We need a benchtop soldering robot that also handles lead wire. The customer leases bench automation to small electronics assemblers, so each unit sees new operators and careless hands. The job is small modules, 19 x 18 mm with corners rounded to 4 mm. On each one a pad is tinned, then the stripped end of a lead is soldered to it and the lead is cut off at 40 mm or longer. I'd like at least 25 modules per load, and 200 x 200 mm of table that can be worked on for other jobs, with 80 mm of lift. The table must take 5 kg, cross moves should reach 0.4 m/s, and positions should repeat within 0.1 mm. Tips run up to 450 °C.

The wire is PVC hook-up, AWG 28, 1.2 mm over the insulation, on reels 168 mm across, 100 wide, bore 25.3. Solder is 0.6 to 1.0 mm on 150 g spools, 52 across, 28 wide, bore 10.2. Everything, wire supply and controls included, stands on a bench 1500 wide and 900 deep under a shelf at 950, and weighs less than 65 kg. Sites give us 220 V, 650 W at most, and air at 4.5 bar. Benches have their own guards and fume extraction. An emergency stop has to cut motion and heat, and leave nothing hot resting on the work. A technician with hex keys should get at the electrics, and take the head off and put it back without re-teaching.

We'll build 200 a year. It's a mid-priced machine: cost counts, but downtime costs our customer more. We have the usual machine builder's shop with turning, milling, sheet metal, welding and printing, and suppliers for castings, mouldings, extrusions, boards, heat treatment and coatings.

## Design

**What the job asks**

Each module needs two hot operations, and the wire must be fed, stripped, held under the tip and cut. The drives see 5 kg on the table, or the head with its feeders on the bridge. I estimate 3.5 kg for table and fixture, 8 kg for the carriage and 4 kg for the head.

**Decisions**

1. **The table moves in Y and a bridge carries the head in X and Z.** A SCARA arm would turn the wire's direction as it swings, and so need a fourth axis. A travelling bridge over a fixed table would move about 23 kg (11 bridge, 8 carriage, 4 head). The table with its load is 8.5 kg. At 60 N that is 2.6 against 7 m/s².

2. **X and Y share one belt module.**
   - A 20-tooth, 3 mm pulley gives 60 mm a turn, so 500 mm/s is 500 rpm. A screw of 10 mm lead would need 3000 rpm, too fast for a stepper.
   - 60 N at the 9.55 mm pitch radius is 0.57 N m, from a 1.2 N m motor. The 12 kg of carriage and head then get 5 m/s² and reach full speed in 25 mm.
   - Two size-15 rails, 68 mm apart, carry four blocks. Polyurethane buffers stand beyond both ends of travel.

3. **Z has a ball screw and a brake.** The screw has 10 mm lead and would let the head run down without power. The 1 N m brake holds 2π × 1 / 0.010 = 628 N, against about 45 N of head and slider. The drive's 225 N takes 225 × 10 / (2π × 0.9) = 0.4 N m.

4. **Dowels square the bridge.** Each column and each Y pedestal stands on one 5 mm dowel in the base plate, and two more locate each end of the beam. The columns are 25 x 80 and weakest along X. With 485 mm free, two columns give 60 × 485³ / (24 × 69 000 × 104 000) = 0.04 mm. Joints and base add to this; I expect 0.1 mm of elastic sway while the drive accelerates.

5. **Two irons work two rows apart.** One iron could tin and then solder, but only one after the other, which lengthens the cycle. The rear tip stands 50 mm behind the front one, two pallet rows, and tins while the front one solders. The price is that the first two rows need a tinning pass of their own. Each iron drops 10 mm on a guided air cylinder and floats 4 mm on a spring and a ball rail, so height errors don't bend the tip. Without air the slide, about 0.45 kg, would sink onto the work, so a second spring under it pushes up with 15 N when it is up and 25 N when it is down. The cylinder's 157 mm² × 0.4 MPa = 63 N still leave 38 N to push down. Slots set each tip 6 mm either way across the wire.

6. **The wire comes in at 35 degrees, through one straight path.**
   - The pinch bearing presses with 113 mm² × 0.2 MPa = 22.6 N. The nip closes to 1.0 mm, so the 1.2 mm sheath is squeezed by 0.2 at most.
   - That force acts 23 mm from the motor's face: 0.52 N m, where I estimate that the shaft bears 0.56. Hence the pinch has its own 2 bar regulator; so thin a margin needs the motor maker's figure before release.
   - Behind their funnels the bores go 1.3, 1.4, 1.5 mm, so the wire meets no step.

7. **One blade strips and cuts.** A two-stage cylinder pushes a cam with a 14 degree groove. At 5 mm the blade has moved 1.25 mm and its 0.5 mm notch straddles the 0.4 mm conductor; the rollers then pull the wire back out of the sheath. At 10 mm it has moved 2.5 mm and cut through. With friction of 0.10 the greased blade gets 109 / tan(14° + 2 × 5.7°) = 230 N; I expect this wire to need under 50. Separate strippers and cutters would add a second actuator to the head.

8. **Solder feeders ride on the carriage; the wire reel doesn't.** Each solder nip closes to 0.3 mm and opens against a spring, so it grips 0.5 to 1.2 mm solder. The lead reel weighs 1.1 kg and is 168 mm across, so it gets a stand on the bench, with a second axle for a spare. Spools fit their 10 mm spindles, reels their 25 mm axles.

9. **A pallet holds 32 modules.** Its 20 x 19 mm pockets, with 4.5 mm corners, leave 0.5 mm all round. It slides in from the front to a pin, and a ball plunger holds it. Without the fixture, a grid of M4 threads takes other jobs.

10. **The stop cuts heat and drives without the processor.** A two-channel relay cuts the three feed drivers, the valves, the Z brake and both heaters at once, and the three axis drivers 0.2 s later. The brake closes, the cutter and pinch open, and the irons rise. Air stays on to hold them up; if it fails, their springs do. Cut at once, X and Y would coast as far as their buffers; in the 0.2 s the board brakes them, which takes X 0.5 / 5 = 0.1 s.

**Making 200 a year**

- *Axis channels:* one extruded 6063 section serves both axes, about 167 m a year. Ends and rail seats are milled, with the seat's inner wall as the rail's datum.
- *Plates, blocks and columns:* mostly milled 6061. Castings would need tools and still need the same bores and seats milled.
- *Large covers:* 1.5 mm DC01, laser cut, bent and powder coated. The X cover's tabs and the rear panel stand 0.3 mm clear a side for the coat.
- *Wear parts:* blade and die bush in hardened O1, ground; cam in hardened C45; feed rollers in turned 303; the feeders' pressure slides and the cutter body in brass.
- *Jog box:* printed PA12, which needs no mould.
- *Stand:* 40 x 40 aluminium profile, sawn.
- *Bought:* motors, rails, belts, ball screw, cylinders, valves, irons with their 150 W controllers, touchscreen, drivers and safety relay.

**Cables and tubes**

Seven leads and ten air tubes hang in one wrapped bundle from the carriage to the rear panel, gripped by a gland at each end. Irons, feeders and lead motor have plugs of 5, 8 and 4 poles, so a new operator can't swap kinds.

**Assembly and service**

1. Build the Y module; fit it and the electrics to the base plate.
2. Add table and fixture.
3. Join columns and X module; stand the bridge on the base.
4. Build the Z unit on the X saddle, then add the feeders.
5. Hang the head.
6. Add controllers, air regulator and screen.
7. Close the base, then place jog box and stand.

For service the hood slides off forward and opens the electrics. A hatch in the X cover reaches the belt idler's screws and the home switch. The head hangs on four M5 screws and two dowels.

**Check against the brief**

| Target | Verdict |
|---|---|
| 25 modules a load | Met: 32 |
| 200 x 200 mm of table | Met: both tips reach 260 x 232 |
| 80 mm lift | Met: 100 of travel, about 94 of it above the bare table |
| 5 kg on the table | Met for drive (7 m/s²) and rails: at the right edge 50 N puts 50 × 210 / 68 = 154 N on two blocks of 4610 N each. At the free right edge 96 mm beyond screw rows that stand 160 mm apart, the 6 mm plate bends 50 × 96² × (96 + 160) / (3 × 69 000 × 5220) = 0.11 mm with its full width working, more in practice, which the irons' 4 mm float takes up |
| 0.4 m/s | 500 mm/s by drive rating; to be tested loaded |
| Repeat within 0.1 mm | To be tested; sway must settle first. A module can also lie 0.5 mm off in its pocket: closer pockets, or the pad size this allows, must be settled with the buyer |
| Leads from 40 mm | To be tested: blade to tip is 35 mm, so at least 5 mm more must be fed as the head draws away from the fresh joint |
| Solder 0.6 to 1.0 mm | Met: 0.5 to 1.2 |
| 450 °C | Met, but at the very top of the controllers' range |
| Bench 1500 x 900, shelf at 950 | Met: about 1310 x 750, 838 high |
| Under 65 kg | To be tested: about 56 kg for the robot and 8 for the loaded stand leave almost no reserve |
| 220 V, 650 W | Met: 9.6 A × 24 V = 230 W, about 270 W with supply losses, plus 300 W of heaters |
| Air at 4.5 bar | Met by sum, to be tested: the regulator is set to 4, which leaves 0.5 bar for its own pressure drop; at 4.5 it would have none. The cutter's 125 N at 4.5 bar fall by 314 × 0.05 = 16 N to 109, and the blade still gets 230 N |
| Stop cuts motion and heat, irons clear | Heat and drives cut: met, the axis drivers 0.2 s late. Irons clear: met while air is on, as 100 mm² × 0.4 MPa = 40 N and the spring lift each slide. If the air supply fails, each slide's spring lifts with at least 15 N against 4.4 N of weight, which leaves 10 N for seals and hoses; to be tried. X and Y have no brake, so the board brakes them before their drivers are cut; at 5 m/s² X stops in 25 mm. A failed board could drive X on for 500 × 0.2 = 100 mm, and without board or power both axes can coast as far as their buffers. That doesn't cut motion, so both need power-off brakes, which aren't in the model yet; the run-on is to be tested |
| Access with hex keys | Met for hood and head: six M3 and four M5 hex socket screws. Missed at the jog box, whose lid needs them in place of cross-head screws |
| Head back without re-teaching | Dowelled, but not shown: 0.03 mm of play on dowels 66 mm apart can swing the tips 0.03 × 360 / 66 = 0.16 mm. The dowels must stand wider or fit closer; then to be tested |
| Mid price | Not costed; parts and labour at 200 a year must be summed |

**Weak spots**


- The axes have no encoders, so a lost step shows only at the next homing; closed-loop motors or homing between pallets must be decided on.
- Covers shield the axes, but only the rail blocks' wipers seal against flux and dust; brush strips along the gaps are still to be designed.
- The solder sensors see a missing wire, not a jam. The lead wire has no sensor, so an operator must watch its reel until one is added at the inlet block.
- A strip of sheath under the conductor is torn, not cut; the pull this takes must be tested.
- The lead path suits one wire size. A thicker wire won't pass the 1.3 mm bush.

**Open points**

- Iron springs, delayed driver cut and brakes on X and Y: no machine may go out before all are fitted and tried.
- Regulator at 4 bar: to be tried before release.
- Load on the lead motor's shaft: the maker's figure is needed before release.

design.py (build123d, millimetres) builds the pieces and their assembly, and ends with product, the parts list, where each made piece names the folder of its shop programs. Its other words: bodies: what moves as one, the first standing still; joins: how the copies of a body hold; joints: a tree, each at 0 in the pose drawn; stops: copies that meet at the end of a range; loops: pins that close a linkage; couples: gears, screws, belts and cables; followers: pushed along until they touch; springs: their two ends; cables: drawn only; order: each copy with the way it comes from, and how far; show: about six seconds of the product at work; along: threaded on before the wire is fixed; carries: the load of its use; yearly: how many are made in a year; spec: the ratings, loads, sizes and flows of such a product; drives: what moves each axis; tools: tool points with their payload. Part 1 of 5:

FILE: design.py
"""Benchtop soldering robot: moving table, bridge, Z slide, two irons, two solder feeders, a lead-wire unit and a reel stand."""

import math

from build123d import *


# Metric screws
PITCH = {3: 0.5, 4: 0.7, 5: 0.8, 6: 1}
CLEARANCE = {3: 3.4, 4: 4.5, 5: 5.5, 6: 6.6}
COUNTERBORE = {3: 6.5, 4: 8, 5: 9.5, 6: 11}
CAP_HEAD = {3: 5.5, 4: 7, 5: 8.5, 6: 10}
HEX_KEY = {3: 2.5, 4: 3, 5: 4, 6: 5}
CLINCH_HOLE = 4.2
PRESS, SLIP = 0.02, 0.03  # a hole is reamed so much under size for a pressed dowel, and so much over to slip onto one
SHEET = 1.5  # covers; the inside bend radius is one thickness
COAT_PLAY = 0.3  # at each side of a powder-coated cover that goes between two stiff, coated faces
EDGE_BREAK = 0.3  # on cut edges that a hand meets; brushed on sheet and sawn ends, milled on plate and bar
CORNER = 3.5  # inside corners of milled pockets

# Standard faces
NEMA23_SIDE, NEMA23_BOLTS, NEMA23_PILOT, NEMA23_LENGTH, NEMA23_FLANGE = 56.4, 47.14, 38.1, 56, 5  # NEMA 23
NEMA17_SIDE, NEMA17_BOLTS, NEMA17_PILOT, NEMA17_LENGTH = 42.3, 31, 22, 40  # NEMA 17
PIPE_THREAD = (13.157, 1.337)  # G1/4
RAIL_PITCH, RAIL_SEAT, BLOCK_TOP, BLOCK_BOLTS = 40, 5.5, 16, (20, 25)  # miniature profile rail 15

# Base
BASE_W, BASE_D, BASE_TOP, FOOT_H, BASE_PLATE_T = 460, 510, 125, 12, 8
DECK = FOOT_H + BASE_PLATE_T
BASE_INSIDE = BASE_W / 2 - SHEET
REAR_PANEL_HALF = BASE_INSIDE - COAT_PLAY
PANEL_KNEE, PANEL_LEAN, PANEL_ROW = 50, 20, 31
PANEL_BACK = (BASE_TOP - PANEL_KNEE) * math.tan(math.radians(PANEL_LEAN))
LARGE_BUTTONS_X, SMALL_BUTTONS_X, LAMP_X, STOP_X, POWER_X = (-174, 105), (-4, 30), -36, 64, 181
POWER_CUTOUT, FEED_CUTOUT, SOCKET_CUTOUT = (22, 28), (28, 11), (20.5, 11.4)
FEED_SWITCH_AT, SOCKET_AT = (101, 33), (147, 32)
SOCKET_POSTS, SOCKET_FLANGE, SOCKET_SHELL, JACK_THREAD = [(-12.5, 0), (12.5, 0)], 1, 6, (2.845, 0.635)  # D-sub 9 to IEC 60807-3, with 4-40 screw locks
FEET = [(x, y) for x in (-190, 190) for y in (55, 480)]
HOOD_END, LEDGE_SIZE, LEDGE_SCREWS = 401, (8, 25), [(s, -12) for s in (30, 215, 400)]
HOOD_SCREWS, REAR_COVER_SCREWS = ([(y, FOOT_H + BASE_PLATE_T / 2) for y in row] for row in ((60, 220, 380), (425, 480)))
REAR_SIDE_SCREWS = [(BASE_D - 12, z) for z in (45, 100)]
REAR_FOOT_SCREWS = [(x, FOOT_H + BASE_PLATE_T / 2) for x in (-150, 0, 150)]
FAN_AT, FAN_BOLTS, VENT_W, INLET_AT, INLET_BOLTS = (-60, 56), 50, 4.5, (130, 70), 40
BUNDLE_PORT, REAR_PORTS, GLAND_PITCH = (-135, 85), [(-200, 85), (195, 85)], 7

# Electrics on the base plate
DRIVERS, DRIVER_BOLTS = [(141, 110 + 45 * k) for k in range(6)], [(-55, 0), (55, 0)]
SUPPLY_AT, SUPPLY_BOLTS = (-142, 352), [(x, y) for x in (-25, 25) for y in (-75, 75)]
BOARD_AT, BOARD_SIZE, BOARD_T, BOARD_LIFT = (-150, 155), (120, 160), 1.6, 10
BOARD_HOLES = [(x, y) for x in (-55, 55) for y in (-75, 0, 75)]
BOARD_PLUGS = {**{f"driver {k + 1}": (16 * k - 40, -72) for k in range(6)},
               **{name: (52, 8 * k - 64) for k, name in enumerate(("start", "reset", "feed", "retract", "lamp"))}, "stop": (52, -21), "feeder switch": (52, -10),
               "jog": (52, 18), "valves": (52, 43), "y home": (52, 61), "supply": (-40, 72), "head": (-13, 72), "x home": (8, 72), "screen": (25, 72), "fan": (40, 72)}
DUCTS, DUCT_BOLTS = [(-68, 250), (68, 250)], [(0, -130), (0, 130)]
VALVES_AT, VALVE_BOLTS, VALVE_ROW = (0, 230), [(0, -66), (0, 66)], [19 * k - 47.5 for k in range(6)]
VALVE_PORTS = [(-12, y) for y in VALVE_ROW] + [(4, y) for y in VALVE_ROW[2:]]  # strip, cut, pinch, two iron slides, blow
RELAY_AT, TERMINALS_AT, SOCKET_FEET = (110, 410), (160, 410), [(0, -32), (0, 32)]
RELAY_SIZE, RELAY_FEET, FUSES_AT, FUSE_FEET = (45, 74, 66), [(0, -42), (0, 42)], (-150, 479), [(-28, 0), (28, 0)]
EARTH_AT, HOOD_EARTH, COVER_EARTH, REAR_EARTH, EARTH_PAD = (160, 470), (75, 45), (470, 55), (175, 50), 14

# Belt module of X and Y: s along it from the idler's end, t across, h up from the rail seats
CHANNEL_HALF, CHANNEL_WALL, CHANNEL_BACK, CHANNEL_LIP, TROUGH_HALF, TROUGH_FLOOR = 55, 4, -24, 9, 20, -16
CHANNEL_PORTS = [(side * t, h) for side in (-1, 1) for t, h in ((47.5, -6), (44, -18))]
RAIL_S, RAIL_T, AXIS_RAIL = 203, 34, 400
SEAT_SPAN, SEAT_DEPTH = (RAIL_T - 7.5, RAIL_T + 9.5), 1.5  # milled, with the inner wall as the rail's datum
CHANNEL_DOWELS, FRAME_DOWEL_IN = [(-31, -16), (31, -16)], 13
IDLER_S, MOTOR_FROM_END, BELT_H, BELT_W = 20, 36, 2, 15
PULLEY_TEETH, BELT_PITCH, PULLEY_R, BELT_BACK_R = 20, 3, 9.17, 10.4  # HTD 3M
IDLER_BLOCK_T, IDLER_SCREWS, DRAW_SCREW = 8, [(37, -15), (37, 15)], (10, -12)
BUFFERS, X_BUFFER_POST, Y_BUFFER_POST = [(-45, 21.5), (45, 21.5)], 40, 25
BUFFER_D, BUFFER_L, BUFFER_THREAD, BUFFER_SEATS, BUFFER_RELIEF_HALF = 10, 10, 5.2, (-42, 41.5), 60
HOME_AT, HOME_LEAD, HOME_BOLTS = (60, 5.75), (73, 1), [(0, -10.5), (0, -17)]
SADDLE_HALF, SADDLE_TOP, EAR_T, EAR_W, EAR_TOP, EAR_PITCH = 46, 26, 80, 12, 43, 33
EAR_BOLTS, EAR_DOWELS, DOWEL_PROUD = [(s, t) for s in (-20, 20) for t in (-EAR_T, EAR_T)], [(0, -EAR_T), (0, EAR_T)], 5
SADDLE_BLOCKS = [(s, t) for s in (-24, 24) for t in (-RAIL_T, RAIL_T)]
CLAMP_SPAN, CLAMP_SCREWS, JAW_SCREWS, JAW_FACE = (-3, 27), [(1, 14), (23, 14)], [(8, 13), (16, 13)], 5
JAW_HEEL, BELT_SQUEEZE, JAW_GROOVE = (14.9, 15.8), 0.2, (1.7, 1.2)
COVER_TOP = 38
X_LENGTH, Y_LENGTH, Y_START, Y_SEAT = 406, 430, 50, 118
X_POSE, Y_POSE = 53, 173  # the saddles along their modules
X_RANGE, Y_RANGE, Z_RANGE = (0, 260), (-120, 180), (-28, 72)
END_PLATE_T, Y_COVER_HALF, Y_COVER_SKIRT, Y_COVER_SCREWS_T = 10, 63, 9, (-30, 30)
PEDESTALS_S, PEDESTAL_TOP_T, PEDESTAL_FOOT_T = (88, 330), (-13, 13), (-38, 38)
PEDESTAL_H = Y_SEAT + CHANNEL_BACK - DECK
X_COVER_SCREWS, X_COVER_TABS = [(-20, 25), (20, 25)], (COAT_PLAY, X_LENGTH - COAT_PLAY)
HATCH_S, HATCH_OPENING, HATCH_SCREWS = 46, (52, 44), [(46, -29), (46, 29)]
MOTOR_HOOD_SCREWS = [(s, t) for s in (-15, 15) for t in (-51, 51)]

# Bridge
COLUMN_W, COLUMN_D, COLUMN_Y, BEAM_TOP, BEAM_H = 25, 80, 320, 620, 120
COLUMN_OUT, COLUMN_H, BEAM_Z = X_LENGTH / 2 + COLUMN_W, BEAM_TOP - DECK, BEAM_TOP - BEAM_H / 2
X_SEAT = COLUMN_Y - 2 + COVER_TOP
COLUMN_FOOT_SCREWS = [(x, y) for x in (-6, 6) for y in (-28, 28)]
COLUMNS_AT, PEDESTALS_AT = [(side * (COLUMN_OUT - COLUMN_W / 2), COLUMN_Y + COLUMN_D / 2) for side in (-1, 1)], [(0, Y_START + s) for s in PEDESTALS_S]
STATION_SIZE, STATION_Z, STATION_PLATE_T = (100, 130, 220), {-1: 313, 1: 78}, 6
STATION_PLATE_SCREWS = [(y, z) for y in (20, 60) for z in (90, 180)]
STATION_SCREWS = [(y, z) for y in (92, 118) for z in (90, 180)]
STATION_PLUG, STATION_DISPLAY_Z, STATION_KEYS = (-6, 20), 165, [(x, 134) for x in (-15, 0, 15)]
STATION_PLATE_MIDDLE, TIE_MOUNT_Z = 135, {-1: 465, 1: 229}
REGULATOR_AT, REGULATOR_BOLTS = (-267, 360, 141), [(-30, 30), (30, 30)]
SCREEN_AT, SCREEN_SIZE, SCREEN_CUTOUT = (369, 286, 420), (280, 200, 40), (192, 138)
SCREEN_DROP = -5  # the panel's middle under the housing's
SCREEN_STUDS = [(x, SCREEN_DROP + y) for x in (-101.5, 101.5) for y in (-55, 55)]
SCREEN_BACK_SCREWS = [(x, -28) for x in (-100, 100)]
ARM_T, ARM_BACK_SCREWS, ARM_COLUMN_SCREWS = 4, [(x, y) for x in (-80, 20) for y in (-70, 70)], [(y, z) for y in (-50, 50) for z in (-60, -90)]
SCREEN_PORT = (55, -70)

# Table and fixture
TABLE_SIDE, TABLE_T, TABLE_OFFSET, TABLE_GRID = 290, 6, 31, 25
FIXTURE_L, FIXTURE_Y, RISER_X, RISER_T, RISER_H, RISER_SCREWS_X = 240, -25, (-11, 145), 10, 30, (25, 100)
RISERS = [k * (FIXTURE_L - RISER_T) / 2 for k in (-1, 0, 1)]
RISERS_Y = [FIXTURE_Y + y for y in RISERS]
TABLE_SCREWS, RISER_GRIP = [(t - TABLE_OFFSET, s) for t in (-EAR_T, EAR_T) for s in (-EAR_PITCH, EAR_PITCH)], 15
TABLE_DOWELS = [(t - TABLE_OFFSET, s) for s, t in EAR_DOWELS]
GUIDE_W, GUIDE_H, GUIDES_X, PALLET_T, KEEPER_T = 16, 11, (-3, 137), 10.8, 2
PALLET_X, PALLET_W, POCKET_SIZE, POCKET_PITCH, POCKET_COUNT = 67, 123.6, (20, 19), (26, 25), (4, 8)
DETENT_AT, DETENT_HOLE, PLUNGER_L, PLUNGER_BALL, PLUNGER_STROKE = (20, GUIDE_H / 2), 1.5, 15, 3.5, 1

# Z unit: x from its middle, y from the spine's back, z from its lower end
Z_X, Z_FOOT, Z_W, Z_D, Z_H, Z_LID_T = -158, 466, 100, 75, 293, 6
SPINE_T, Z_RAIL_X, Z_RAIL_Y, Z_RAIL_Z, Z_RAIL = 10, 31, -44, 102, 200
SCREW_X, SCREW_Y, SCREW_LEAD = -18, -41, 10
SPINE_SCREWS, SPINE_DOWELS = ([(X_POSE - X_LENGTH / 2 - Z_X + s, BEAM_Z - Z_FOOT + t) for s, t in holes] for holes in (EAR_BOLTS, EAR_DOWELS))
FLOAT_BLOCK_H, FIXED_BLOCK_Z, FIXED_BLOCK_H, BEARING_LIP, SUPPORT_BOLTS, RETAINER_BOLTS = 12, 162, 20, 4, (-20, 20), 24
Z_MOTOR_Z, MOTOR_PLATE_T, MOTOR_PLATE_BOLTS = 234, 8, (-14, 14)
SLIDER_Z, SLIDER_T, Z_BLOCKS, NUT_Z, NUT_BOLTS = 84, 10, (61, 107), 57, 22.6
FIXED_BOLT_UP, SUPPORT_GRIP, RAIL_BAR_SCREWS = 6, 22, [(Z_RAIL_X, z) for z in (42, 82, 122, 162, 194)]
Z_BLOCK_SCREWS = [(Z_RAIL_X + i * BLOCK_BOLTS[1] / 2, z + k * BLOCK_BOLTS[0] / 2) for z in Z_BLOCKS for i in (-1, 1) for k in (-1, 1)]
Z_HOME_Z, BRAKE_ROOM = 155, 48
RAIL_BAR_HALF, TUBES_Y, TIE_MOUNT_H = 8, -33, 5
TUBE_TIES = [(TUBES_Y, z) for z in (32, 152)]  # the irons' six air tubes are tied to the rail bar, clear of the nut bracket
NUT_BRACKET_H, Z_BUFFERS = 30, [(-17, 0), (17, 0)]
Z_UPPER_BUFFER, Z_LOWER_BUFFER = (8, 2.5), (10, 6)  # diameter, height
SLIDER_BACK = Z_RAIL_Y - BLOCK_TOP
BRACKET_SCREWS = [(x, z) for x in (-17, 17) for z in (14, 25)]
LUG_X, LUG_FACE, LUG_SCREWS_Z, SLOT_Z = 19, -77, (61, 106), (9, 196)
LUG_DOWELS = [(-LUG_X, 51), (-LUG_X, 117)]
HOUSING_SCREWS, SIDE_PLATE_SCREWS = [(-5, z) for z in (30, 110, 288)], [(-5, z) for z in (148, 240)]
LID_SCREWS, CAP_SCREWS, LID_PLUGS = [(-35, -5), (10, -5)], [(-20, -20), (20, 20)], [(22, -62), (35, -43), (24, -22)]
LID_POLES = {5: LID_PLUGS[:2], 4: LID_PLUGS[2:]}  # the irons; the lead motor
FRONT_PORT, BRAKE_CAP_H = (20, 278), 23
SPINE_PORT, FEEDER_PLUGS, FEEDER_PLUG_RECESS = (29, 262), [(-30, 214), (30, 214)], 4
HARNESS_D, HARNESS_GLAND_L, HARNESS_THREAD_L = 22, 27, 15

# Solder feeder: x outward from the drive roller, z forward from the motor's face
FEEDER_X, FEEDER_Y, FEEDER_Z, FEEDER_SPAN, FEEDER_HALF, FEEDER_T = 73, -50, 197, (-22.5, 37), 30, 25
ROLLER_D, ROLLER_LAND, KNURL_D, ROLLER_TRACK, PINCH_D = 14, 10.8, 13.4, 12, 13
ROLLER_GAP = (ROLLER_D + PINCH_D) / 2
SOLDER_X, SOLDER_Z, PRESSURE_Z = 7, 18, 10.4
SIDE_PLATE_T, FEEDER_MOUNTS, FEEDER_COVER_SCREWS = 10, [(-18, -25.5), (-18, 25.5)], [(32, -17), (32, 17)]
GUIDE_BOLTS, SENSOR_BLOCK_H, OUTLET_BLOCK_H = [(-9.5, 6), (9.5, 6)], 54, 14
SENSOR_UP, SENSOR_DOWN = 12, 4.5
SPOOL_ARM_T, SPOOL_ARM_SCREWS, SPOOL_UP, SPOOL_D, SPOOL_W, SPINDLE_L = 5, [(0, 34), (0, 46)], 119, 52, 28, 80
ROLLER_SCREW, SPRING_SEAT, SLIDE_SPAN, SLIDE_HALF, PRESSURE_LIFT = 5, 17, (9.5, 27), 11, 2
KEEPER_D, KEEPER_L, KEEPER_THREAD, STUD_PROUD = 16, 10, 6, 7
PRESSURE_SPRING, SPOOL_SPRING = (5, 0.7, 10.5), (12.5, 0.8, SPINDLE_L - SPOOL_W)  # outside, wire, fitted length

# Head: x from the Z unit's middle, y from the head plate's face, z from the yoke's top
HEAD_T, HEAD_DROP, HEAD_HALF, HEAD_TOP = 10, -64, 40, 185
HEAD_LUG_SCREWS = [(x, z - HEAD_DROP) for x in (-LUG_X, LUG_X) for z in LUG_SCREWS_Z]
HEAD_SCREWS, HEAD_DOWELS = [(x, z) for x in (-LUG_X, LUG_X) for z in (17, 61)], [(-LUG_X, 39), (LUG_X, 39)]
HEAD_SPARE_HOLES = [(side * x, z) for side in (-1, 1) for x, z in ((32, 165), (32, 148), (32, 131), (LUG_X, 148), (LUG_X, 106), (LUG_X, 83), (LUG_X, 74))] + [(0, 83), (32, 53)]
YOKE_HALF, YOKE_D, YOKE_H, YOKE_GAP, YOKE_SCREWS = 31, 30, 31, (-22, 14), [(x, -5) for x in (-20, -4, 12)]
TRIM_RODS, TRIM_SCREW, TRIM_KEEPER, ROD_LOCKS = [(-22, -25), (-6, -25)], (-15, -17), (24, -12), [(-26.5, -25), (19.5, -25)]
TRIM_LOCK, TRIM_SLIDER_TOP = (-4.5, -14), -11
NECK_X, NECK_TOP, NECK_SCREWS, TRIM_RANGE = (-29, 25), -32, [(-8.5, -41), (2.5, -41)], (-9, 6)
CARRIER_T, CARRIER_SCREWS, CARRIER_YOKE_SCREW = 10, [(5, -11), (5, -24)], (-22, -11)
VALVE_ARM_T, VALVE_ARM_SCREWS, FLOW_VALVES, FLOW_VALVE_LEAN, FLOW_VALVE_BOLTS = 6, [(-22, -16), (-8, -16)], [(-138, 28), (-120, 10)], 45, (-8, 8)

# Lead unit: u along the wire, v up across it, w toward the front from the wire
LEAD_AT, LEAD_TILT, LEAD_HALF, LEAD_PLATE_T, WIRE_V = (13, -26, -129), 35, 19, 6, -38
LEAD_D, LEAD_KNURL_D, MOTOR_RECESS = 1.2, 12, 2
LEAD_ROLLER = (-12, WIRE_V + (ROLLER_D + LEAD_KNURL_D) / 4)
LEAD_PINCH = (LEAD_ROLLER[0], LEAD_ROLLER[1] - ROLLER_GAP)
PINCH_CYLINDER, PINCH_SIZE, PINCH_LIFT = (LEAD_PINCH[0], -62, 0), (27, 17, 23), 3  # its rod points at the nip
PINCH_MOUNTS, PINCH_PORTS = [(-9.5, -11.5), (9.5, -11.5)], [(0, -6), (0, -17)]
PINCH_BOLTS = [(PINCH_CYLINDER[0] + x, PINCH_CYLINDER[1] + z) for x, z in PINCH_MOUNTS]
CUT_CYLINDER, CUT_SIZE, STRIP_STROKE, CUT_STROKE = (24, -10, 3), (28, 32, 54), 5, 10
CUT_MOUNTS, CUT_PORTS = [(-10, -24), (10, -24)], [(-6, 5), (5, 5)]
CUT_BOLTS = [(CUT_CYLINDER[0] + z, CUT_CYLINDER[1] + x) for x, z in CUT_MOUNTS]
BRIDGE_SCREWS, SHIELD_SCREWS, BRIDGE_TOP = [(-24, 16), (7, 16)], [(-8, 0), (18, 0)], 24
UPPER_ROD_V, ROD_W, END_BAR_U = 12, 10, (-97, -86)
INLET_SCREWS, ROD_BLOCK_SCREWS, BARREL_POST = [(-51, WIRE_V), (-39, WIRE_V)], [(-48, UPPER_ROD_V), (-36, UPPER_ROD_V)], (25.5, WIRE_V)
PULLEY_AT, PULLEY_PLATE_W, PULLEY_PLATE_SCREWS = (-123, -36), (-12, -4), [(-42, -8), (-29, -8)]
KEEPER_SCREWS = [(u, v) for u in (-143, -103) for v in (-47, -24)]
PULLEY_GROOVE_R, WIRE_GUARD, END_BAR_EYE = 9, (-129.5, -24.8), (-32, 0)
CUTTER_SCREWS, CUTTER_COVER_SCREWS, CUTTER_FACE = [(37, -1), (37, -22)], [(50, -9), (62, -9)], 13
LEAD_BLOCK_SCREWS = BRIDGE_SCREWS + INLET_SCREWS + ROD_BLOCK_SCREWS + CUTTER_SCREWS + [BARREL_POST]
DIE_BUSH_L, DIE_BORE, CUTTER_END, LEAD_NOZZLE_L = 19, LEAD_D + 0.1, 69, 16
LEAD_INLET_D, LEAD_OUTLET_D, LEAD_OUTLET_L = 1.4, 1.5, 10.5  # the nozzle's bores
BLADE_U, CAM_V, CAM_W, CAM_PIN, CAM_ANGLE = (56, 64), (-29, -17), (-1, 7), (60, -21.5), 14
BLADE_FLOOR, BLADE_EDGE, STRIP_NOTCH = -4, WIRE_V + 0.7, (0.5, 0.8)  # the notch's width and depth clear a conductor of 0.4
CAM_FLOAT = 0.25  # beside each flat side of the cam, which the cylinder's rod places
FORK_FLOOR, FORK_W = CAM_V[0] - 0.3, (CAM_W[0] - 0.1, CAM_W[1] + 0.1)

# Irons: z up the iron from its tip
IRON_X, IRON_PITCH, IRON_LEAN, IRON_STROKE, IRON_FLOAT = 66, 2 * POCKET_PITCH[1], 25, 10, 4
HOLDER_Z, SLIDE_X, SLIDE_BACK, SLIDE_BOLTS_Z, IRON_SHIFT = (129, 139), -16.5, -25, (162, 195), 6
HOLDER_SCREWS, SLIDE_PORTS = [(SLIDE_X, -15), (SLIDE_X, 15)], [(14, 165), (14, 195)]
NOZZLE_AT, NEEDLE_ROD, NEEDLE_LEAN, SWIVEL_ARM, SWIVEL_Z = (21, -12), (36, 9), 30, 10, 62
NEEDLE_REACH, CUP_Z, CUP_SEAT, CUP_HALF, CUP_Y = 70, 88, 109, 11, (-8.5, 9)
FLOAT_RAIL, FLOAT_RAIL_HOLES, FLOAT_RAIL_SEAT, FLOAT_BLOCK_TOP, FLOAT_BOLTS = 40, (-10, 10), 3, 10, (10, 15)  # miniature profile rail 9
FLOAT_RAIL_Y, FLOAT_RAIL_Z, FLOAT_BLOCK_Z, FLOAT_POST_T = CUP_Y[1] + FLOAT_BLOCK_TOP, 102, 99, 8
FLOAT_POST_SCREWS = [(x, FLOAT_RAIL_Y + FLOAT_POST_T / 2) for x in (-4.5, 4.5)]
IRON_SPRING = (12.6, 0.8, HOLDER_Z[0] - CUP_SEAT)
LIFT_SPRING, LIFT_RECESS, LIFT_SEAT_T = (9, 0.9, 25), 2, 10  # 40 long when free, 11 working coils: 15 N with the iron up, 25 N with it down
LIFT_SEAT_Z = HOLDER_Z[0] + LIFT_RECESS - LIFT_SPRING[2]
LIFT_BOLT_Z = LIFT_SEAT_Z - LIFT_SEAT_T / 2

# Reel stand and jog box
STAND_AT, STAND_TURN, PROFILE, STAND_FOOT, STAND_DEPTH, STAND_H = (-602, 88), 3, 40, 360, 390, 582
SLOT_LIP, ANGLE_HOLE, ANGLE_WALL = 4.5, 24, 5  # slot 8 profile
HOOKS_Z, HOOK_T, HOOK_BOLTS, AXLE_SEAT, AXLE_D, AXLE_NECK = (205, 402), 5, (-10, 10), (40, -2), 25, 16
REEL_D, REEL_W, REEL_Y, COLLAR_W = 168, 100, 180, 12
JOG_AT, JOG_TURN, JOG_SIZE, JOG_LID, JOG_WALL = (368, 92), -18, (116, 100, 56), 12, 2.5
JOG_BUTTONS = [(-40, -16), (-40, 16), (40, -16), (40, 16), (-17, 0), (17, 0), (0, -26), (0, 26)]
JOG_SCREWS, JOG_PORT = [(x, y) for x in (-51, 51) for y in (-43, 43)], (20, 14)


# ---------------------------------------------------------------- features
# A face is (way, level): ("+z", 8) looks up at z = 8. Points on it are the other two coordinates, in the order x, y, z.

HOLES = []  # the hole table of what has been built: kind, face, points, diameter, depth
CUT = Mode.SUBTRACT
FROM_BASE = (Align.CENTER, Align.CENTER, Align.MIN)
FROM_TOP = (Align.CENTER, Align.CENTER, Align.MAX)


def sin(degrees):
    return math.sin(math.radians(degrees))


def cos(degrees):
    return math.cos(math.radians(degrees))


def both(half, middle=0):
    return middle - half, middle + half


def square(pitch, about=(0, 0), across=None):
    return [(x, y) for x in both(pitch / 2, about[0]) for y in both((across or pitch) / 2, about[1])]


def shifted(points, *origins):
    return [(x + o[0], y + o[1]) for o in origins for x, y in points]


def mirrored(half):
    """A whole outline from its right half."""
    return half + [(-p[0], *p[1:]) for p in reversed(half)]


def rail_holes(length, middle=0):
    count = length // RAIL_PITCH
    return [middle + RAIL_PITCH * (k - (count - 1) / 2) for k in range(count)]


def heading(way):
    return Vector(*(float(way[0] + "1") * (axis == way[1]) for axis in "xyz"))


def spots(face, points):
    """Places on a face, with z out of it."""
    way, level = face
    k = "xyz".index(way[1])
    return [Plane((*p[:k], level, *p[k:]), x_dir=(0, 1, 0) if k == 0 else (1, 0, 0), z_dir=heading(way)).location for p in points]


def outline(points):
    """A sketch through corners (a, b) or (a, b, radius)."""
    with BuildSketch(mode=Mode.PRIVATE) as sketch:
        with BuildLine():
            Polyline(*(p[:2] for p in points), close=True)
        make_face()
        for radius in sorted({p[2] for p in points if len(p) > 2 and p[2]}):
            fillet([sketch.vertices().sort_by_distance((*p[:2], 0))[0] for p in points if p[2:] == (radius,)], radius)
    return sketch.sketch


def pad(sketch, axis, span, mode=Mode.ADD):
    """Extrudes a sketch, or an outline's corners, along an axis."""
    low, high = sorted(span)
    plane = {"x": Plane.YZ.offset(low), "y": Plane.XZ.offset(-low), "z": Plane.XY.offset(low)}[axis]
    extrude(plane * (outline(sketch) if isinstance(sketch, list) else sketch), high - low, dir=heading("+" + axis), mode=mode)


def block(x, y, z, radius=0, axis="z", mode=Mode.ADD):
    """A rectangle extruded along axis, from its three spans."""
    spans = dict(x=x, y=y, z=z)
    depth = spans.pop(axis)
    a, b = spans.values()
    pad([(a[0], b[0], radius), (a[1], b[0], radius), (a[1], b[1], radius), (a[0], b[1], radius)], axis, depth, mode)


def pocket(x, y, z, radius=0, axis="z"):
    block(x, y, z, radius, axis, CUT)


def slot(start, end, width, axis, span):
    with BuildSketch(mode=Mode.PRIVATE) as sketch:
        SlotCenterPoint(((start[0] + end[0]) / 2, (start[1] + end[1]) / 2), end, width)
    pad(sketch.sketch, axis, span, CUT)


def turned(profile, mode=Mode.ADD):
    """Revolves corners (radius, z) about z."""
    revolve(Plane.XZ * outline(profile), Axis.Z, mode=mode)


def hexagon(across_flats, span, mode=Mode.ADD):
    pad([(across_flats / 2 / cos(30) * cos(a), across_flats / 2 / cos(30) * sin(a)) for a in range(0, 360, 60)], "z", span, mode)


def bosses(face, points, diameter, height):
    with Locations(*spots(face, points)):
        Cylinder(diameter / 2, height, align=FROM_BASE)


def bore(face, points, diameter, depth):
    with Locations(*spots(face, points)):
        Cylinder(diameter / 2, depth, align=FROM_TOP, mode=CUT)


def drilled(face, points, diameter, depth, kind="drill"):
    HOLES.append((kind, face, points, diameter, depth))
    bore(face, points, diameter, depth)


def tapped(face, points, size, depth):
    """Blind threads, with the tap drill three pitches deeper."""
    bore(face, points, size - PITCH[size], depth + 3 * PITCH[size])
    drilled(face, points, size, depth, "tap")


def tapped_through(face, points, size, depth):
    drilled(face, points, size, depth, "tap through")


def cleared(face, points, size, depth, sunk=0):
    """Clearance holes, counterbored by sunk."""
    drilled(face, points, CLEARANCE[size], depth)
    if sunk:
        drilled(face, points, COUNTERBORE[size], sunk)


def lead_in(face, points, diameter, size=0.4):
    """A 45 degree chamfer or countersink at the mouths of holes."""
    HOLES.append(("chamfer", face, points, diameter, size))
    with Locations(*spots(face, points)):
        Cone(diameter / 2, diameter / 2 + size, size, align=FROM_TOP, mode=CUT)


def reamed(face, points, diameter, depth):
    drilled(face, points, diameter, depth, "ream")
    lead_in(face, points, diameter)


def frame_dowel_holes(face, points, diameter=5 - PRESS, depth=FRAME_DOWEL_IN + 2):
    """Blind reamed holes that end in the drill's point."""
    reamed(face, points, diameter, depth)
    with Locations(*spots(face, points)), Locations((0, 0, -depth)):
        Cone(0, 2.4, 1.44, align=FROM_TOP, mode=CUT)


def folded(line, thickness=SHEET):
    """The section of a bent sheet that lies to the left of a line."""
    points = [Vector(*p) for p in line]
    ways = [(b - a).normalized() for a, b in zip(points, points[1:])]
    near, far = [], []
    for p, before, after in zip(points, ways[:1] + ways, ways + ways[-1:]):
        turn = before.cross(after).Z
        q = p + Vector(-before.Y - after.Y, before.X + after.X) * (thickness / (1 + before.dot(after)))
        radii = (0, 0) if abs(turn) < 1e-6 else (2 * thickness, thickness) if turn > 0 else (thickness, 2 * thickness)
        near.append((p.X, p.Y, radii[0]))
        far.append((q.X, q.Y, radii[1]))
    return near + far[::-1]


def break_edges(sheet, size, is_open=lambda cutout: False):
    """Chamfers both sides of a sheet's outline and open cut-outs. Holes stay square for their clinch nuts, barbs and washers."""
    if size:
        across = {edge for edge in sheet.edges() if math.isclose(edge.length, SHEET, abs_tol=0.001)}
        cut = {edge for face in sheet.faces() if any(edge in across for edge in face.edges()) for edge in face.edges()}
        seats = {edge for face in sheet.faces() for cutout in face.inner_wires() if not is_open(cutout) for edge in cutout.edges()}
        chamfer([edge for edge in sheet.edges() if edge in cut and edge not in seats and edge not in across], size)


AXIS = [(0, 0)]

# Frames of the sub-assemblies
FACING = Rot(90, 0, 0)  # z toward the operator
PANEL = Pos(0, 0, PANEL_KNEE) * Rot(90 - PANEL_LEAN, 0, 0) * Pos(0, PANEL_ROW)
Y_MODULE = Pos(0, Y_START, Y_SEAT) * Rot(0, 0, 90)
X_MODULE = Pos(-X_LENGTH / 2, X_SEAT, BEAM_Z) * FACING
TABLE = Pos(TABLE_OFFSET, Y_START + Y_POSE, Y_SEAT + EAR_TOP)
Z_UNIT = Pos(Z_X, X_SEAT - EAR_TOP, Z_FOOT)
HEAD = Z_UNIT * Pos(0, LUG_FACE - 2 * HEAD_T, HEAD_DROP)
LEAD = HEAD * Pos(*LEAD_AT) * FACING * Rot(0, 0, -LEAD_TILT)
# The front tip lands on the lead wire with half of its float used; the rear one meanwhile tins the part two rows behind.
JOINT_Z, TIP_DROP = LEAD_AT[2] + (WIRE_V - (IRON_X - LEAD_AT[0]) * sin(LEAD_TILT)) / cos(LEAD_TILT), IRON_STROKE - IRON_FLOAT / 2
IRON_TIPS = [(IRON_X, LEAD_AT[1] + k * IRON_PITCH + TIP_DROP * sin(IRON_LEAN), JOINT_Z + TIP_DROP * cos(IRON_LEAN)) for k in (0, 1)]
IRONS = [HEAD * Pos(*tip) * Rot(-IRON_LEAN, 0, 0) for tip in IRON_TIPS]
FEEDERS = {name: Z_UNIT * Pos(side * FEEDER_X, FEEDER_Y, FEEDER_Z) * FACING * Rot(0, 0, 90 - 90 * side) for name, side in (("left", -1), ("right", 1))}
NEEDLE = Pos(NEEDLE_ROD[0] + SWIVEL_ARM, 0, SWIVEL_Z) * Rot(0, NEEDLE_LEAN, 0) * Pos(-SWIVEL_ARM, 0, 0)  # in an iron's frame
STATIONS = {side: Pos(side * (COLUMN_OUT + STATION_PLATE_T + STATION_SIZE[0] / 2), COLUMN_Y, z) for side, z in STATION_Z.items()}
SCREEN = Pos(*SCREEN_AT) * FACING
JOG = Pos(*JOG_AT) * Rot(0, 0, JOG_TURN)
STAND = Pos(*STAND_AT) * Rot(0, 0, STAND_TURN)


def point(frame, *p):
    return [round(v, 4) for v in (frame * Pos(*p)).position]


def direction(frame, way):
    return [round(v, 6) for v in (frame * Pos(heading(way) if isinstance(way, str) else Vector(way))).position - frame.position]


def on_lead(x, z):
    """A point of the head as (u, v) of the lead unit."""
    x, z = x - LEAD_AT[0], z - LEAD_AT[2]
    return x * cos(LEAD_TILT) - z * sin(LEAD_TILT), x * sin(LEAD_TILT) + z * cos(LEAD_TILT)


# ---------------------------------------------------------------- base

def make_base_plate():
    top, under = ("+z", DECK), ("-z", FOOT_H)
    with BuildPart() as plate:
        block(both(BASE_INSIDE), (SHEET + 0.5, BASE_D - SHEET), (FOOT_H, DECK))
        cleared(under, shifted(COLUMN_FOOT_SCREWS, *COLUMNS_AT), 6, BASE_PLATE_T)
        cleared(under, [(t, Y_START + s) for s in PEDESTALS_S for t in PEDESTAL_FOOT_T], 6, BASE_PLATE_T)
        reamed(top, COLUMNS_AT + PEDESTALS_AT, 5 + SLIP, BASE_PLATE_T)  # these dowels square X to Y
        cleared(under, shifted(SUPPLY_BOLTS, SUPPLY_AT), 4, BASE_PLATE_T)
        tapped_through(top, FEET, 6, BASE_PLATE_T)
        tapped_through(top, shifted(DRIVER_BOLTS, *DRIVERS) + shifted(DUCT_BOLTS, *DUCTS) + shifted(VALVE_BOLTS, VALVES_AT), 4, BASE_PLATE_T)
        tapped_through(top, shifted(RELAY_FEET, RELAY_AT) + shifted(SOCKET_FEET, TERMINALS_AT) + shifted(FUSE_FEET, FUSES_AT) + [EARTH_AT], 4, BASE_PLATE_T)
        tapped_through(top, shifted(BOARD_HOLES, BOARD_AT), 3, BASE_PLATE_T)
        for face in (("-x", -BASE_INSIDE), ("+x", BASE_INSIDE)):
            tapped(face, HOOD_SCREWS + REAR_COVER_SCREWS, 3, 8)
        tapped(("+y", BASE_D - SHEET), REAR_FOOT_SCREWS, 3, 8)
    return plate.part


def y_module_opening():
    pocket(both(CHANNEL_HALF + 1), both(Y_LENGTH / 2 + END_PLATE_T + 1, Y_START + Y_LENGTH / 2), (BASE_TOP - SHEET, BASE_TOP))


def make_hood(edge_break=EDGE_BREAK):
    """It slides off forward under the table and past the columns, and lays the electrics open."""
    half, bend = BASE_W / 2, 2 * SHEET
    seam, relief = (SHEET + 0.5) / cos(PANEL_LEAN), bend + SHEET / 2
    with BuildPart() as hood:
        pad(folded([(HOOD_END, BASE_TOP), (PANEL_BACK, BASE_TOP), (0, PANEL_KNEE), (0, FOOT_H)]), "x", (0, half))
        with Locations(Pos(half, PANEL_BACK, BASE_TOP) * Rot(-PANEL_LEAN, 0, 0)):  # corner relief
            Box(2 * relief, 10, 8, mode=CUT)
        pocket((half - relief, half), (PANEL_BACK, HOOD_END), (BASE_TOP - bend, BASE_TOP))
        pad(folded([(half, BASE_TOP - 10), (half, BASE_TOP), (half - 10, BASE_TOP)]), "y", (PANEL_BACK + 4, HOOD_END))
        pad([(seam, FOOT_H), (HOOD_END, FOOT_H), (HOOD_END, BASE_TOP - 5), (PANEL_BACK + seam - 5 * sin(PANEL_LEAN) / cos(PANEL_LEAN), BASE_TOP - 5), (seam, PANEL_KNEE)], "x", (BASE_INSIDE, half))
        pocket((X_LENGTH / 2 - 1, half), (COLUMN_Y - 1, HOOD_END), (BASE_TOP - 5, BASE_TOP))
        cleared(("+x", half), HOOD_SCREWS, 3, SHEET)
        mirror(about=Plane.YZ)
        cleared(("+x", half), [HOOD_EARTH], 4, SHEET)  # earth screw, on bare metal
        y_module_opening()
        for diameter, places in ((19.2, (*LARGE_BUTTONS_X, LAMP_X)), (16.2, SMALL_BUTTONS_X), (22.3, (STOP_X,))):
            with Locations(*(PANEL * Pos(x, 0) for x in places)):
                Cylinder(diameter / 2, 2 * bend, mode=CUT)
        with Locations(PANEL * Pos(POWER_X, 0)):
            Box(*POWER_CUTOUT, 2 * bend, mode=CUT)
        for at, size in ((FEED_SWITCH_AT, FEED_CUTOUT), (SOCKET_AT, SOCKET_CUTOUT)):
            pocket(both(size[0] / 2, at[0]), (0, SHEET), both(size[1] / 2, at[1]))
        slot(*shifted(SOCKET_POSTS, SOCKET_AT), 3.1, "y", (0, SHEET))
        break_edges(hood, edge_break)
    return hood.part


def make_rear_cover(edge_break=EDGE_BREAK):
    with BuildPart() as cover:
        pad(folded(mirrored([(BASE_W / 2, FOOT_H), (BASE_W / 2, BASE_TOP)])), "y", (HOOD_END + 0.5, BASE_D))
        y_module_opening()
        for face in (("-x", -BASE_W / 2), ("+x", BASE_W / 2)):
            cleared(face, REAR_COVER_SCREWS + REAR_SIDE_SCREWS, 3, SHEET)
        cleared(("+x", BASE_W / 2), [COVER_EARTH], 4, SHEET)
        break_edges(cover, edge_break)
    return cover.part


def make_hood_ledge():
    top = BASE_TOP - SHEET - Y_SEAT
    with BuildPart() as ledge:
        block((0, Y_LENGTH), (0, LEDGE_SIZE[0]), (top - LEDGE_SIZE[1], top))
        cleared(("-y", 0), LEDGE_SCREWS, 4, LEDGE_SIZE[0])
    return ledge.part


def make_rear_panel(edge_break=EDGE_BREAK):
    back = ("+y", BASE_D)
    with BuildPart() as panel:
        pad(folded(mirrored([(REAR_PANEL_HALF, BASE_D - 20), (REAR_PANEL_HALF, BASE_D)])), "z", (DECK + 1, BASE_TOP - 4))
        block(both(BASE_INSIDE - 4.5), (BASE_D - SHEET, BASE_D), (FOOT_H, BASE_TOP - 2))
        for face in (("-x", -REAR_PANEL_HALF), ("+x", REAR_PANEL_HALF)):
            drilled(face, REAR_SIDE_SCREWS, CLINCH_HOLE, SHEET)
        cleared(back, REAR_FOOT_SCREWS + [(x, INLET_AT[1]) for x in both(INLET_BOLTS / 2, INLET_AT[0])], 3, SHEET)
        cleared(back, square(FAN_BOLTS, FAN_AT) + [REAR_EARTH], 4, SHEET)
        for rise, half in ((-21, 12), (-14, 20), (-7, 24), (0, 25), (7, 24), (14, 20), (21, 12)):
            slot((FAN_AT[0] - half, FAN_AT[1] + rise), (FAN_AT[0] + half, FAN_AT[1] + rise), VENT_W, "y", (BASE_D - SHEET, BASE_D))
        for x in range(10, 91, 10):
            slot((x, 35), (x, 80), VENT_W, "y", (BASE_D - SHEET, BASE_D))
        pocket(both(14.2, INLET_AT[0]), (BASE_D - SHEET, BASE_D), both(16.2, INLET_AT[1]))  # IEC 60320 C14 with fuse
        drilled(back, [BUNDLE_PORT], 32.3, SHEET)
        drilled(back, REAR_PORTS, 25.3, SHEET)
        break_edges(panel, edge_break, lambda cutout: min(cutout.bounding_box().size.X, cutout.bounding_box().size.Z) < VENT_W + 1 and len(cutout.edges()) > 1)
    return panel.part


def make_y_pedestal():
    with BuildPart() as pedestal:
        block(both(8), both(50), (0, PEDESTAL_H))
        tapped(("+z", PEDESTAL_H), [(0, t) for t in PEDESTAL_TOP_T], 5, 10)
        tapped(("-z", 0), [(0, t) for t in PEDESTAL_FOOT_T], 6, 14)
        for face in (("-z", 0), ("+z", PEDESTAL_H)):
            frame_dowel_holes(face, AXIS)
    return pedestal.part


# ---------------------------------------------------------------- belt modules

def channel(length):
    """The extrusion of X and Y, with the holes that both have."""
    inner, motor = CHANNEL_HALF - CHANNEL_WALL, (length - MOTOR_FROM_END, 0)
    floor, wall = ("+z", TROUGH_FLOOR), TROUGH_FLOOR - CHANNEL_BACK
    pad(mirrored([(CHANNEL_HALF, CHANNEL_BACK, 1), (CHANNEL_HALF, CHANNEL_LIP, 1), (inner, CHANNEL_LIP, 1), (inner, SEAT_DEPTH, 1), (TROUGH_HALF, SEAT_DEPTH, 1), (TROUGH_HALF, TROUGH_FLOOR, 0.5)]), "x", (0, length))
    for side in (-1, 1):
        pocket((0, length), [side * t for t in SEAT_SPAN], (0, SEAT_DEPTH))
    drilled(("-x", 0), CHANNEL_PORTS, 5, length)
    for face in (("-x", 0), ("+x", length)):
        tapped_through(face, CHANNEL_PORTS, 6, 15)
    tapped(("+z", 0), [(s, t) for s in rail_holes(AXIS_RAIL, RAIL_S) for t in both(RAIL_T)], 3, 8)
    drilled(floor, [motor], NEMA23_PILOT + 0.1, wall)
    tapped(("-z", CHANNEL_BACK), square(NEMA23_BOLTS, motor), 4, 9)
    tapped_through(floor, IDLER_SCREWS, 4, wall)
    tapped_through(floor, shifted(HOME_BOLTS, HOME_AT), 3, wall)
    drilled(floor, [HOME_LEAD], 6.6, wall)  # the home switch's lead


def make_x_channel():
    with BuildPart() as beam:
        channel(X_LENGTH)
        tapped(("-z", CHANNEL_BACK), shifted(MOTOR_HOOD_SCREWS, (X_LENGTH - MOTOR_FROM_END, 0)), 3, 8)
        for face in (("-x", 0), ("+x", X_LENGTH)):
            frame_dowel_holes(face, CHANNEL_DOWELS, 5 + SLIP, 9)
    return beam.part


def make_y_channel():
    with BuildPart() as bed:
        channel(Y_LENGTH)
        cleared(("+z", TROUGH_FLOOR), [(s, t) for s in PEDESTALS_S for t in PEDESTAL_TOP_T], 5, TROUGH_FLOOR - CHANNEL_BACK)
        reamed(("-z", CHANNEL_BACK), [(s, 0) for s in PEDESTALS_S], 5 + SLIP, TROUGH_FLOOR - CHANNEL_BACK)
        for face in (("-y", -CHANNEL_HALF), ("+y", CHANNEL_HALF)):
            tapped(face, LEDGE_SCREWS, 4, 9.5)
    return bed.part


def make_y_end_plate():
    top, face = COVER_TOP - SHEET, ("-x", -END_PLATE_T)
    half, chin = Y_COVER_HALF + Y_COVER_SKIRT - SHEET, BASE_TOP + 1 - Y_SEAT
    with BuildPart() as plate:
        pad(mirrored([(CHANNEL_HALF, CHANNEL_BACK), (CHANNEL_HALF, chin, 2.5), (half, chin), (half, top - Y_COVER_SKIRT), (half - Y_COVER_SKIRT, top)]), "x", (-END_PLATE_T, 0))
        cleared(face, CHANNEL_PORTS, 6, END_PLATE_T, sunk=6)
        cleared(face, BUFFERS + [DRAW_SCREW], 4, END_PLATE_T, sunk=4)
        tapped(("+z", top), [(-END_PLATE_T / 2, t) for t in Y_COVER_SCREWS_T], 3, 8)
    return plate.part


def make_idler_block():
    top = TROUGH_FLOOR + IDLER_BLOCK_T
    with BuildPart() as slide:
        block((8, 45), both(TROUGH_HALF - 0.5), (TROUGH_FLOOR, top))
        tapped_through(("+z", top), [(IDLER_S, 0)], 5, IDLER_BLOCK_T)
        for s, t in IDLER_SCREWS:
            slot((s - 3, t), (s + 3, t), CLEARANCE[4], "z", (TROUGH_FLOOR, top))
        tapped(("-x", 8), [DRAW_SCREW], 4, 10)
    return slide.part


def make_saddle():
    top, ears, thick = ("+z", SADDLE_TOP), ("+z", EAR_TOP), SADDLE_TOP - BLOCK_TOP
    with BuildPart() as saddle:
        block(both(SADDLE_HALF), both(EAR_T + EAR_W / 2), (BLOCK_TOP, EAR_TOP))
        pocket(both(SADDLE_HALF), both(EAR_T - EAR_W / 2), (SADDLE_TOP, EAR_TOP))
        for s in BUFFER_SEATS:  # the buffers meet the floors of these reliefs
            pocket((s, 2 * s), both(BUFFER_RELIEF_HALF), (BLOCK_TOP, SADDLE_TOP), 8.5)
        cleared(top, shifted(square(BLOCK_BOLTS[0], across=BLOCK_BOLTS[1]), *SADDLE_BLOCKS), 3, thick, sunk=3)
        cleared(top, CLAMP_SCREWS, 3, thick, sunk=3)
        tapped(ears, square(2 * EAR_PITCH, across=2 * EAR_T), 5, 12)  # for the table
        cleared(ears, EAR_BOLTS, 5, EAR_TOP - BLOCK_TOP)  # for the Z unit, screwed on from behind
        reamed(ears, EAR_DOWELS, 4 - PRESS, EAR_TOP - BLOCK_TOP)
    return saddle.part


def make_belt_clamp():
    with BuildPart() as clamp:
        block(CLAMP_SPAN, (BELT_BACK_R, BELT_BACK_R + 7), (-6, BLOCK_TOP))
        tapped(("+z", BLOCK_TOP), CLAMP_SCREWS, 3, 7)
        tapped_through(("-y", BELT_BACK_R), JAW_SCREWS, 3, 7)
    return clamp.part


def make_belt_jaw():
    """A lever: it rocks on the heel above its screws, squeezes the belt below them and wedges nine teeth in its grooves."""
    grip = PULLEY_R + BELT_SQUEEZE
    with BuildPart() as jaw:
        block(CLAMP_SPAN, (JAW_FACE, grip), (-6, JAW_HEEL[1]))
        block(CLAMP_SPAN, (grip, BELT_BACK_R), JAW_HEEL)
        block(CLAMP_SPAN, (JAW_FACE, JAW_FACE + 1.5), (-12, -6))  # flag for the home switch
        for k in range(1, 10):
            s = CLAMP_SPAN[0] + k * BELT_PITCH
            slot((s, -8), (s, 9.5), JAW_GROOVE[0], "y", (grip - JAW_GROOVE[1], grip))
        cleared(("+y", grip), JAW_SCREWS, 3, grip - JAW_FACE)
    return jaw.part


def make_y_cover(edge_break=EDGE_BREAK):
    with BuildPart() as cover:
        pad(folded(mirrored([(Y_COVER_HALF + Y_COVER_SKIRT, COVER_TOP - Y_COVER_SKIRT), (Y_COVER_HALF, COVER_TOP)])), "x", (-END_PLATE_T, Y_LENGTH + END_PLATE_T))
        cleared(("+z", COVER_TOP), [(s, t) for s in both((Y_LENGTH + END_PLATE_T) / 2, Y_LENGTH / 2) for t in Y_COVER_SCREWS_T], 3, SHEET)
        break_edges(cover, edge_break)
    return cover.part

def make_x_cover(edge_break=EDGE_BREAK):
    left, right = X_COVER_TABS
    with BuildPart() as cover:
        pad(folded(mirrored([(BEAM_H / 2, COVER_TOP - 10), (BEAM_H / 2, COVER_TOP)])), "x", (0.5, X_LENGTH - 0.5))
        for s in (0, X_LENGTH):  # reliefs beside the end tabs
            pocket(both(4, s), both(32), (COVER_TOP - SHEET, COVER_TOP))
        pad(folded([(right, 18), (right, COVER_TOP), (left, COVER_TOP), (left, 18)]), "y", both(30))
        for face in (("-x", left), ("+x", right)):
            drilled(face, X_COVER_SCREWS, CLINCH_HOLE, SHEET)
        pocket(both(HATCH_OPENING[0] / 2, HATCH_S), both(HATCH_OPENING[1] / 2), (COVER_TOP - SHEET, COVER_TOP), 4)  # over the idler's screws and the home switch
        drilled(("+z", COVER_TOP), HATCH_SCREWS, CLINCH_HOLE, SHEET)
        break_edges(cover, edge_break)
    return cover.part


def make_x_hatch():
    with BuildPart() as hatch:
        block(both(HATCH_OPENING[0] / 2 + 3, HATCH_S), both(HATCH_SCREWS[1][1] + 6), (COVER_TOP, COVER_TOP + SHEET), 4)
        cleared(("+z", COVER_TOP + SHEET), HATCH_SCREWS, 3, SHEET)
    return hatch.part


def make_motor_hood():
    with BuildPart() as hood:
        pad(folded(mirrored([(CHANNEL_HALF + 1, 0), (34, 0), (34, -60)])), "x", both(32))
        cleared(("-z", -SHEET), MOTOR_HOOD_SCREWS, 3, SHEET)
    return hood.part


# ---------------------------------------------------------------- bridge

def on_column(points):
    """Points (t, h) of the X module's end as (y, z) of a column."""
    return [(X_SEAT - h - COLUMN_Y, BEAM_Z + t - DECK) for t, h in points]


def column(side):
    """A column with its inner face at x = 0; gives its outer face."""
    outer = ("+x" if side > 0 else "-x", side * COLUMN_W)
    block(sorted((0, side * COLUMN_W)), (0, COLUMN_D), (0, COLUMN_H))
    chamfer(edges(), EDGE_BREAK)
    for screws, size, sunk in ((CHANNEL_PORTS, 6, 7), (BUFFERS + [DRAW_SCREW] * (side < 0), 4, COLUMN_W - 6), (X_COVER_SCREWS, 3, 9)):
        cleared(outer, on_column(screws), size, COLUMN_W, sunk=sunk)
        lead_in(outer, on_column(screws), COUNTERBORE[size], EDGE_BREAK)
    tapped(outer, shifted(STATION_PLATE_SCREWS, (0, STATION_Z[side] - DECK)), 4, 10)
    foot = (side * COLUMN_W / 2, COLUMN_D / 2)
    tapped(("-z", 0), shifted(COLUMN_FOOT_SCREWS, foot), 6, 14)
    frame_dowel_holes(("-z", 0), [foot])
    frame_dowel_holes(("-x" if side > 0 else "+x", 0), on_column(CHANNEL_DOWELS))
    tapped(("-y", 0), [(foot[0], TIE_MOUNT_Z[side] - DECK)], 3, 8)
    return outer


def make_left_column():
    with BuildPart() as post:
        tapped(column(-1), shifted(REGULATOR_BOLTS, (REGULATOR_AT[1] - COLUMN_Y, REGULATOR_AT[2] - DECK)), 4, 10)
        tapped(("-y", 0), [(-COLUMN_W / 2, 123)], 5, 8)
    return post.part


def make_right_column():
    arm = [point(SCREEN, 0, *p)[1:] for p in ARM_COLUMN_SCREWS]
    with BuildPart() as post:
        tapped(column(1), shifted(arm, (-COLUMN_Y, -DECK)), 5, 11)
        tapped(("-y", 0), [(COLUMN_W / 2, 445)], 5, 8)
    return post.part


def make_controller_bracket():
    face = ("+x", STATION_PLATE_T)
    with BuildPart() as plate:
        block((0, STATION_PLATE_T), (8, 128), both(57, STATION_PLATE_MIDDLE), 3, "x")
        cleared(face, STATION_PLATE_SCREWS, 4, STATION_PLATE_T, sunk=4.2)
        cleared(face, STATION_SCREWS, 4, STATION_PLATE_T)
    return plate.part


def make_screen_housing(edge_break=EDGE_BREAK):
    x, y, depth = SCREEN_SIZE[0] / 2, SCREEN_SIZE[1] / 2, SCREEN_SIZE[2]
    with BuildPart() as housing:
        pad(folded(mirrored([(x, -depth), (x, 0)])), "y", both(y - 4))
        pad(folded(mirrored([(y, -depth), (y, 0)])), "x", both(x - 4))
        for side in (-1, 1):  # the walls close the corners behind the reliefs
            block(both(x), sorted((side * y, side * (y - SHEET))), (-depth, -4.5))
            block(sorted((side * x, side * (x - SHEET))), both(y - SHEET - 0.5), (-depth, -4.5))
        pocket(both(SCREEN_CUTOUT[0] / 2), both(SCREEN_CUTOUT[1] / 2, SCREEN_DROP), (-SHEET, 0))
        cleared(("+z", 0), SCREEN_STUDS, 3, SHEET)
        for face in (("-y", -y), ("+y", y)):
            cleared(face, SCREEN_BACK_SCREWS, 3, SHEET)
        break_edges(housing, edge_break)
    return housing.part


def make_screen_back(edge_break=EDGE_BREAK):
    y, back = SCREEN_SIZE[1] / 2 - SHEET, -SCREEN_SIZE[2]
    with BuildPart() as cover:
        pad(folded(mirrored([(-y, back + 20), (-y, back)])), "x", both(SCREEN_SIZE[0] / 2 - 2))
        for face in (("-y", -y), ("+y", y)):
            drilled(face, SCREEN_BACK_SCREWS, CLINCH_HOLE, SHEET)
        drilled(("-z", back), ARM_BACK_SCREWS, CLINCH_HOLE, SHEET)
        drilled(("-z", back), [SCREEN_PORT], 16, SHEET)
        break_edges(cover, edge_break)
    return cover.part


def make_screen_arm():
    x, back = COLUMN_OUT - SCREEN_AT[0], -SCREEN_SIZE[2]
    with BuildPart() as arm:
        pad(folded([(35, back), (x, back), (x, -102)], ARM_T), "y", both(80))
        cleared(("+z", back), ARM_BACK_SCREWS, 3, ARM_T)
        cleared(("-x", x), ARM_COLUMN_SCREWS, 5, ARM_T)
    return arm.part


# ---------------------------------------------------------------- table and fixture

def make_table(edge_break=EDGE_BREAK):
    top, grid = ("+z", TABLE_T), [TABLE_GRID * k for k in range(-5, 6)]
    with BuildPart() as table:
        block(both(TABLE_SIDE / 2), both(TABLE_SIDE / 2), (0, TABLE_T), 0.5)
        for x in RISER_SCREWS_X:
            slot((x, -TABLE_SIDE / 2 - 5), (x, RISERS_Y[0]), CLEARANCE[4], "z", (0, TABLE_T))
        if edge_break:
            chamfer([edge for face in table.faces().filter_by(Axis.Z) for edge in face.edges()], edge_break)
        free = [(x, y) for x in grid for y in grid if min(math.dist((x, y), p) for p in TABLE_SCREWS + TABLE_DOWELS) > 10]
        for threads in (free, [(x, RISERS_Y[-1]) for x in RISER_SCREWS_X]):
            tapped_through(top, threads, 4, TABLE_T)
            lead_in(top, threads, 4, EDGE_BREAK)
        cleared(top, TABLE_SCREWS, 5, TABLE_T)
        lead_in(top, TABLE_SCREWS, CLEARANCE[5], 2.85)  # ISO 10642 M5
        reamed(top, TABLE_DOWELS, 4.1, TABLE_T)
    return table.part


def make_fixture_riser():
    top = ("+z", RISER_H)
    with BuildPart() as riser:
        block(RISER_X, both(RISER_T / 2), (0, RISER_H))
        cleared(top, [(x, 0) for x in RISER_SCREWS_X], 4, RISER_H, sunk=RISER_H - RISER_GRIP)
        tapped(top, [(x, 0) for x in GUIDES_X], 4, 9)
        reamed(top, [(PALLET_X, 0)], 5 - PRESS, RISER_H)
    return riser.part


def make_pallet():
    """It slides in from the front up to a pin, where a ball plunger clicks into its side."""
    x, y = PALLET_W / 2, FIXTURE_L / 2
    with BuildPart() as pallet:
        pad(mirrored([(x, -y), (x, y - 6), (x - 1.5, y)]), "z", (0, PALLET_T))
        with BuildSketch(Plane.XY.offset(PALLET_T)):
            with GridLocations(*POCKET_PITCH, *POCKET_COUNT):
                RectangleRounded(*POCKET_SIZE, 4.5)
        extrude(amount=-4, mode=CUT)
        pocket(both(8), (RISERS[-1] - 2.5, y + 10), (0, PALLET_T), 4.5)  # for the stop pin
        drilled(("-x", -x), [DETENT_AT], DETENT_HOLE, 2)
        lead_in(("-x", -x), [DETENT_AT], DETENT_HOLE)
    return pallet.part


def make_pallet_guide():
    with BuildPart() as guide:
        block(both(GUIDE_W / 2), both(FIXTURE_L / 2), (0, GUIDE_H))
        cleared(("+z", GUIDE_H), [(0, y) for y in RISERS], 5, GUIDE_H)
        tapped_through(("-x", -GUIDE_W / 2), [DETENT_AT], 6, GUIDE_W)
    return guide.part


def make_pallet_keeper():
    with BuildPart() as strip:
        block(both(GUIDE_W / 2 + 3), both(FIXTURE_L / 2), (0, KEEPER_T), 2)
        cleared(("+z", KEEPER_T), [(0, y) for y in RISERS], 4, KEEPER_T)
    return strip.part
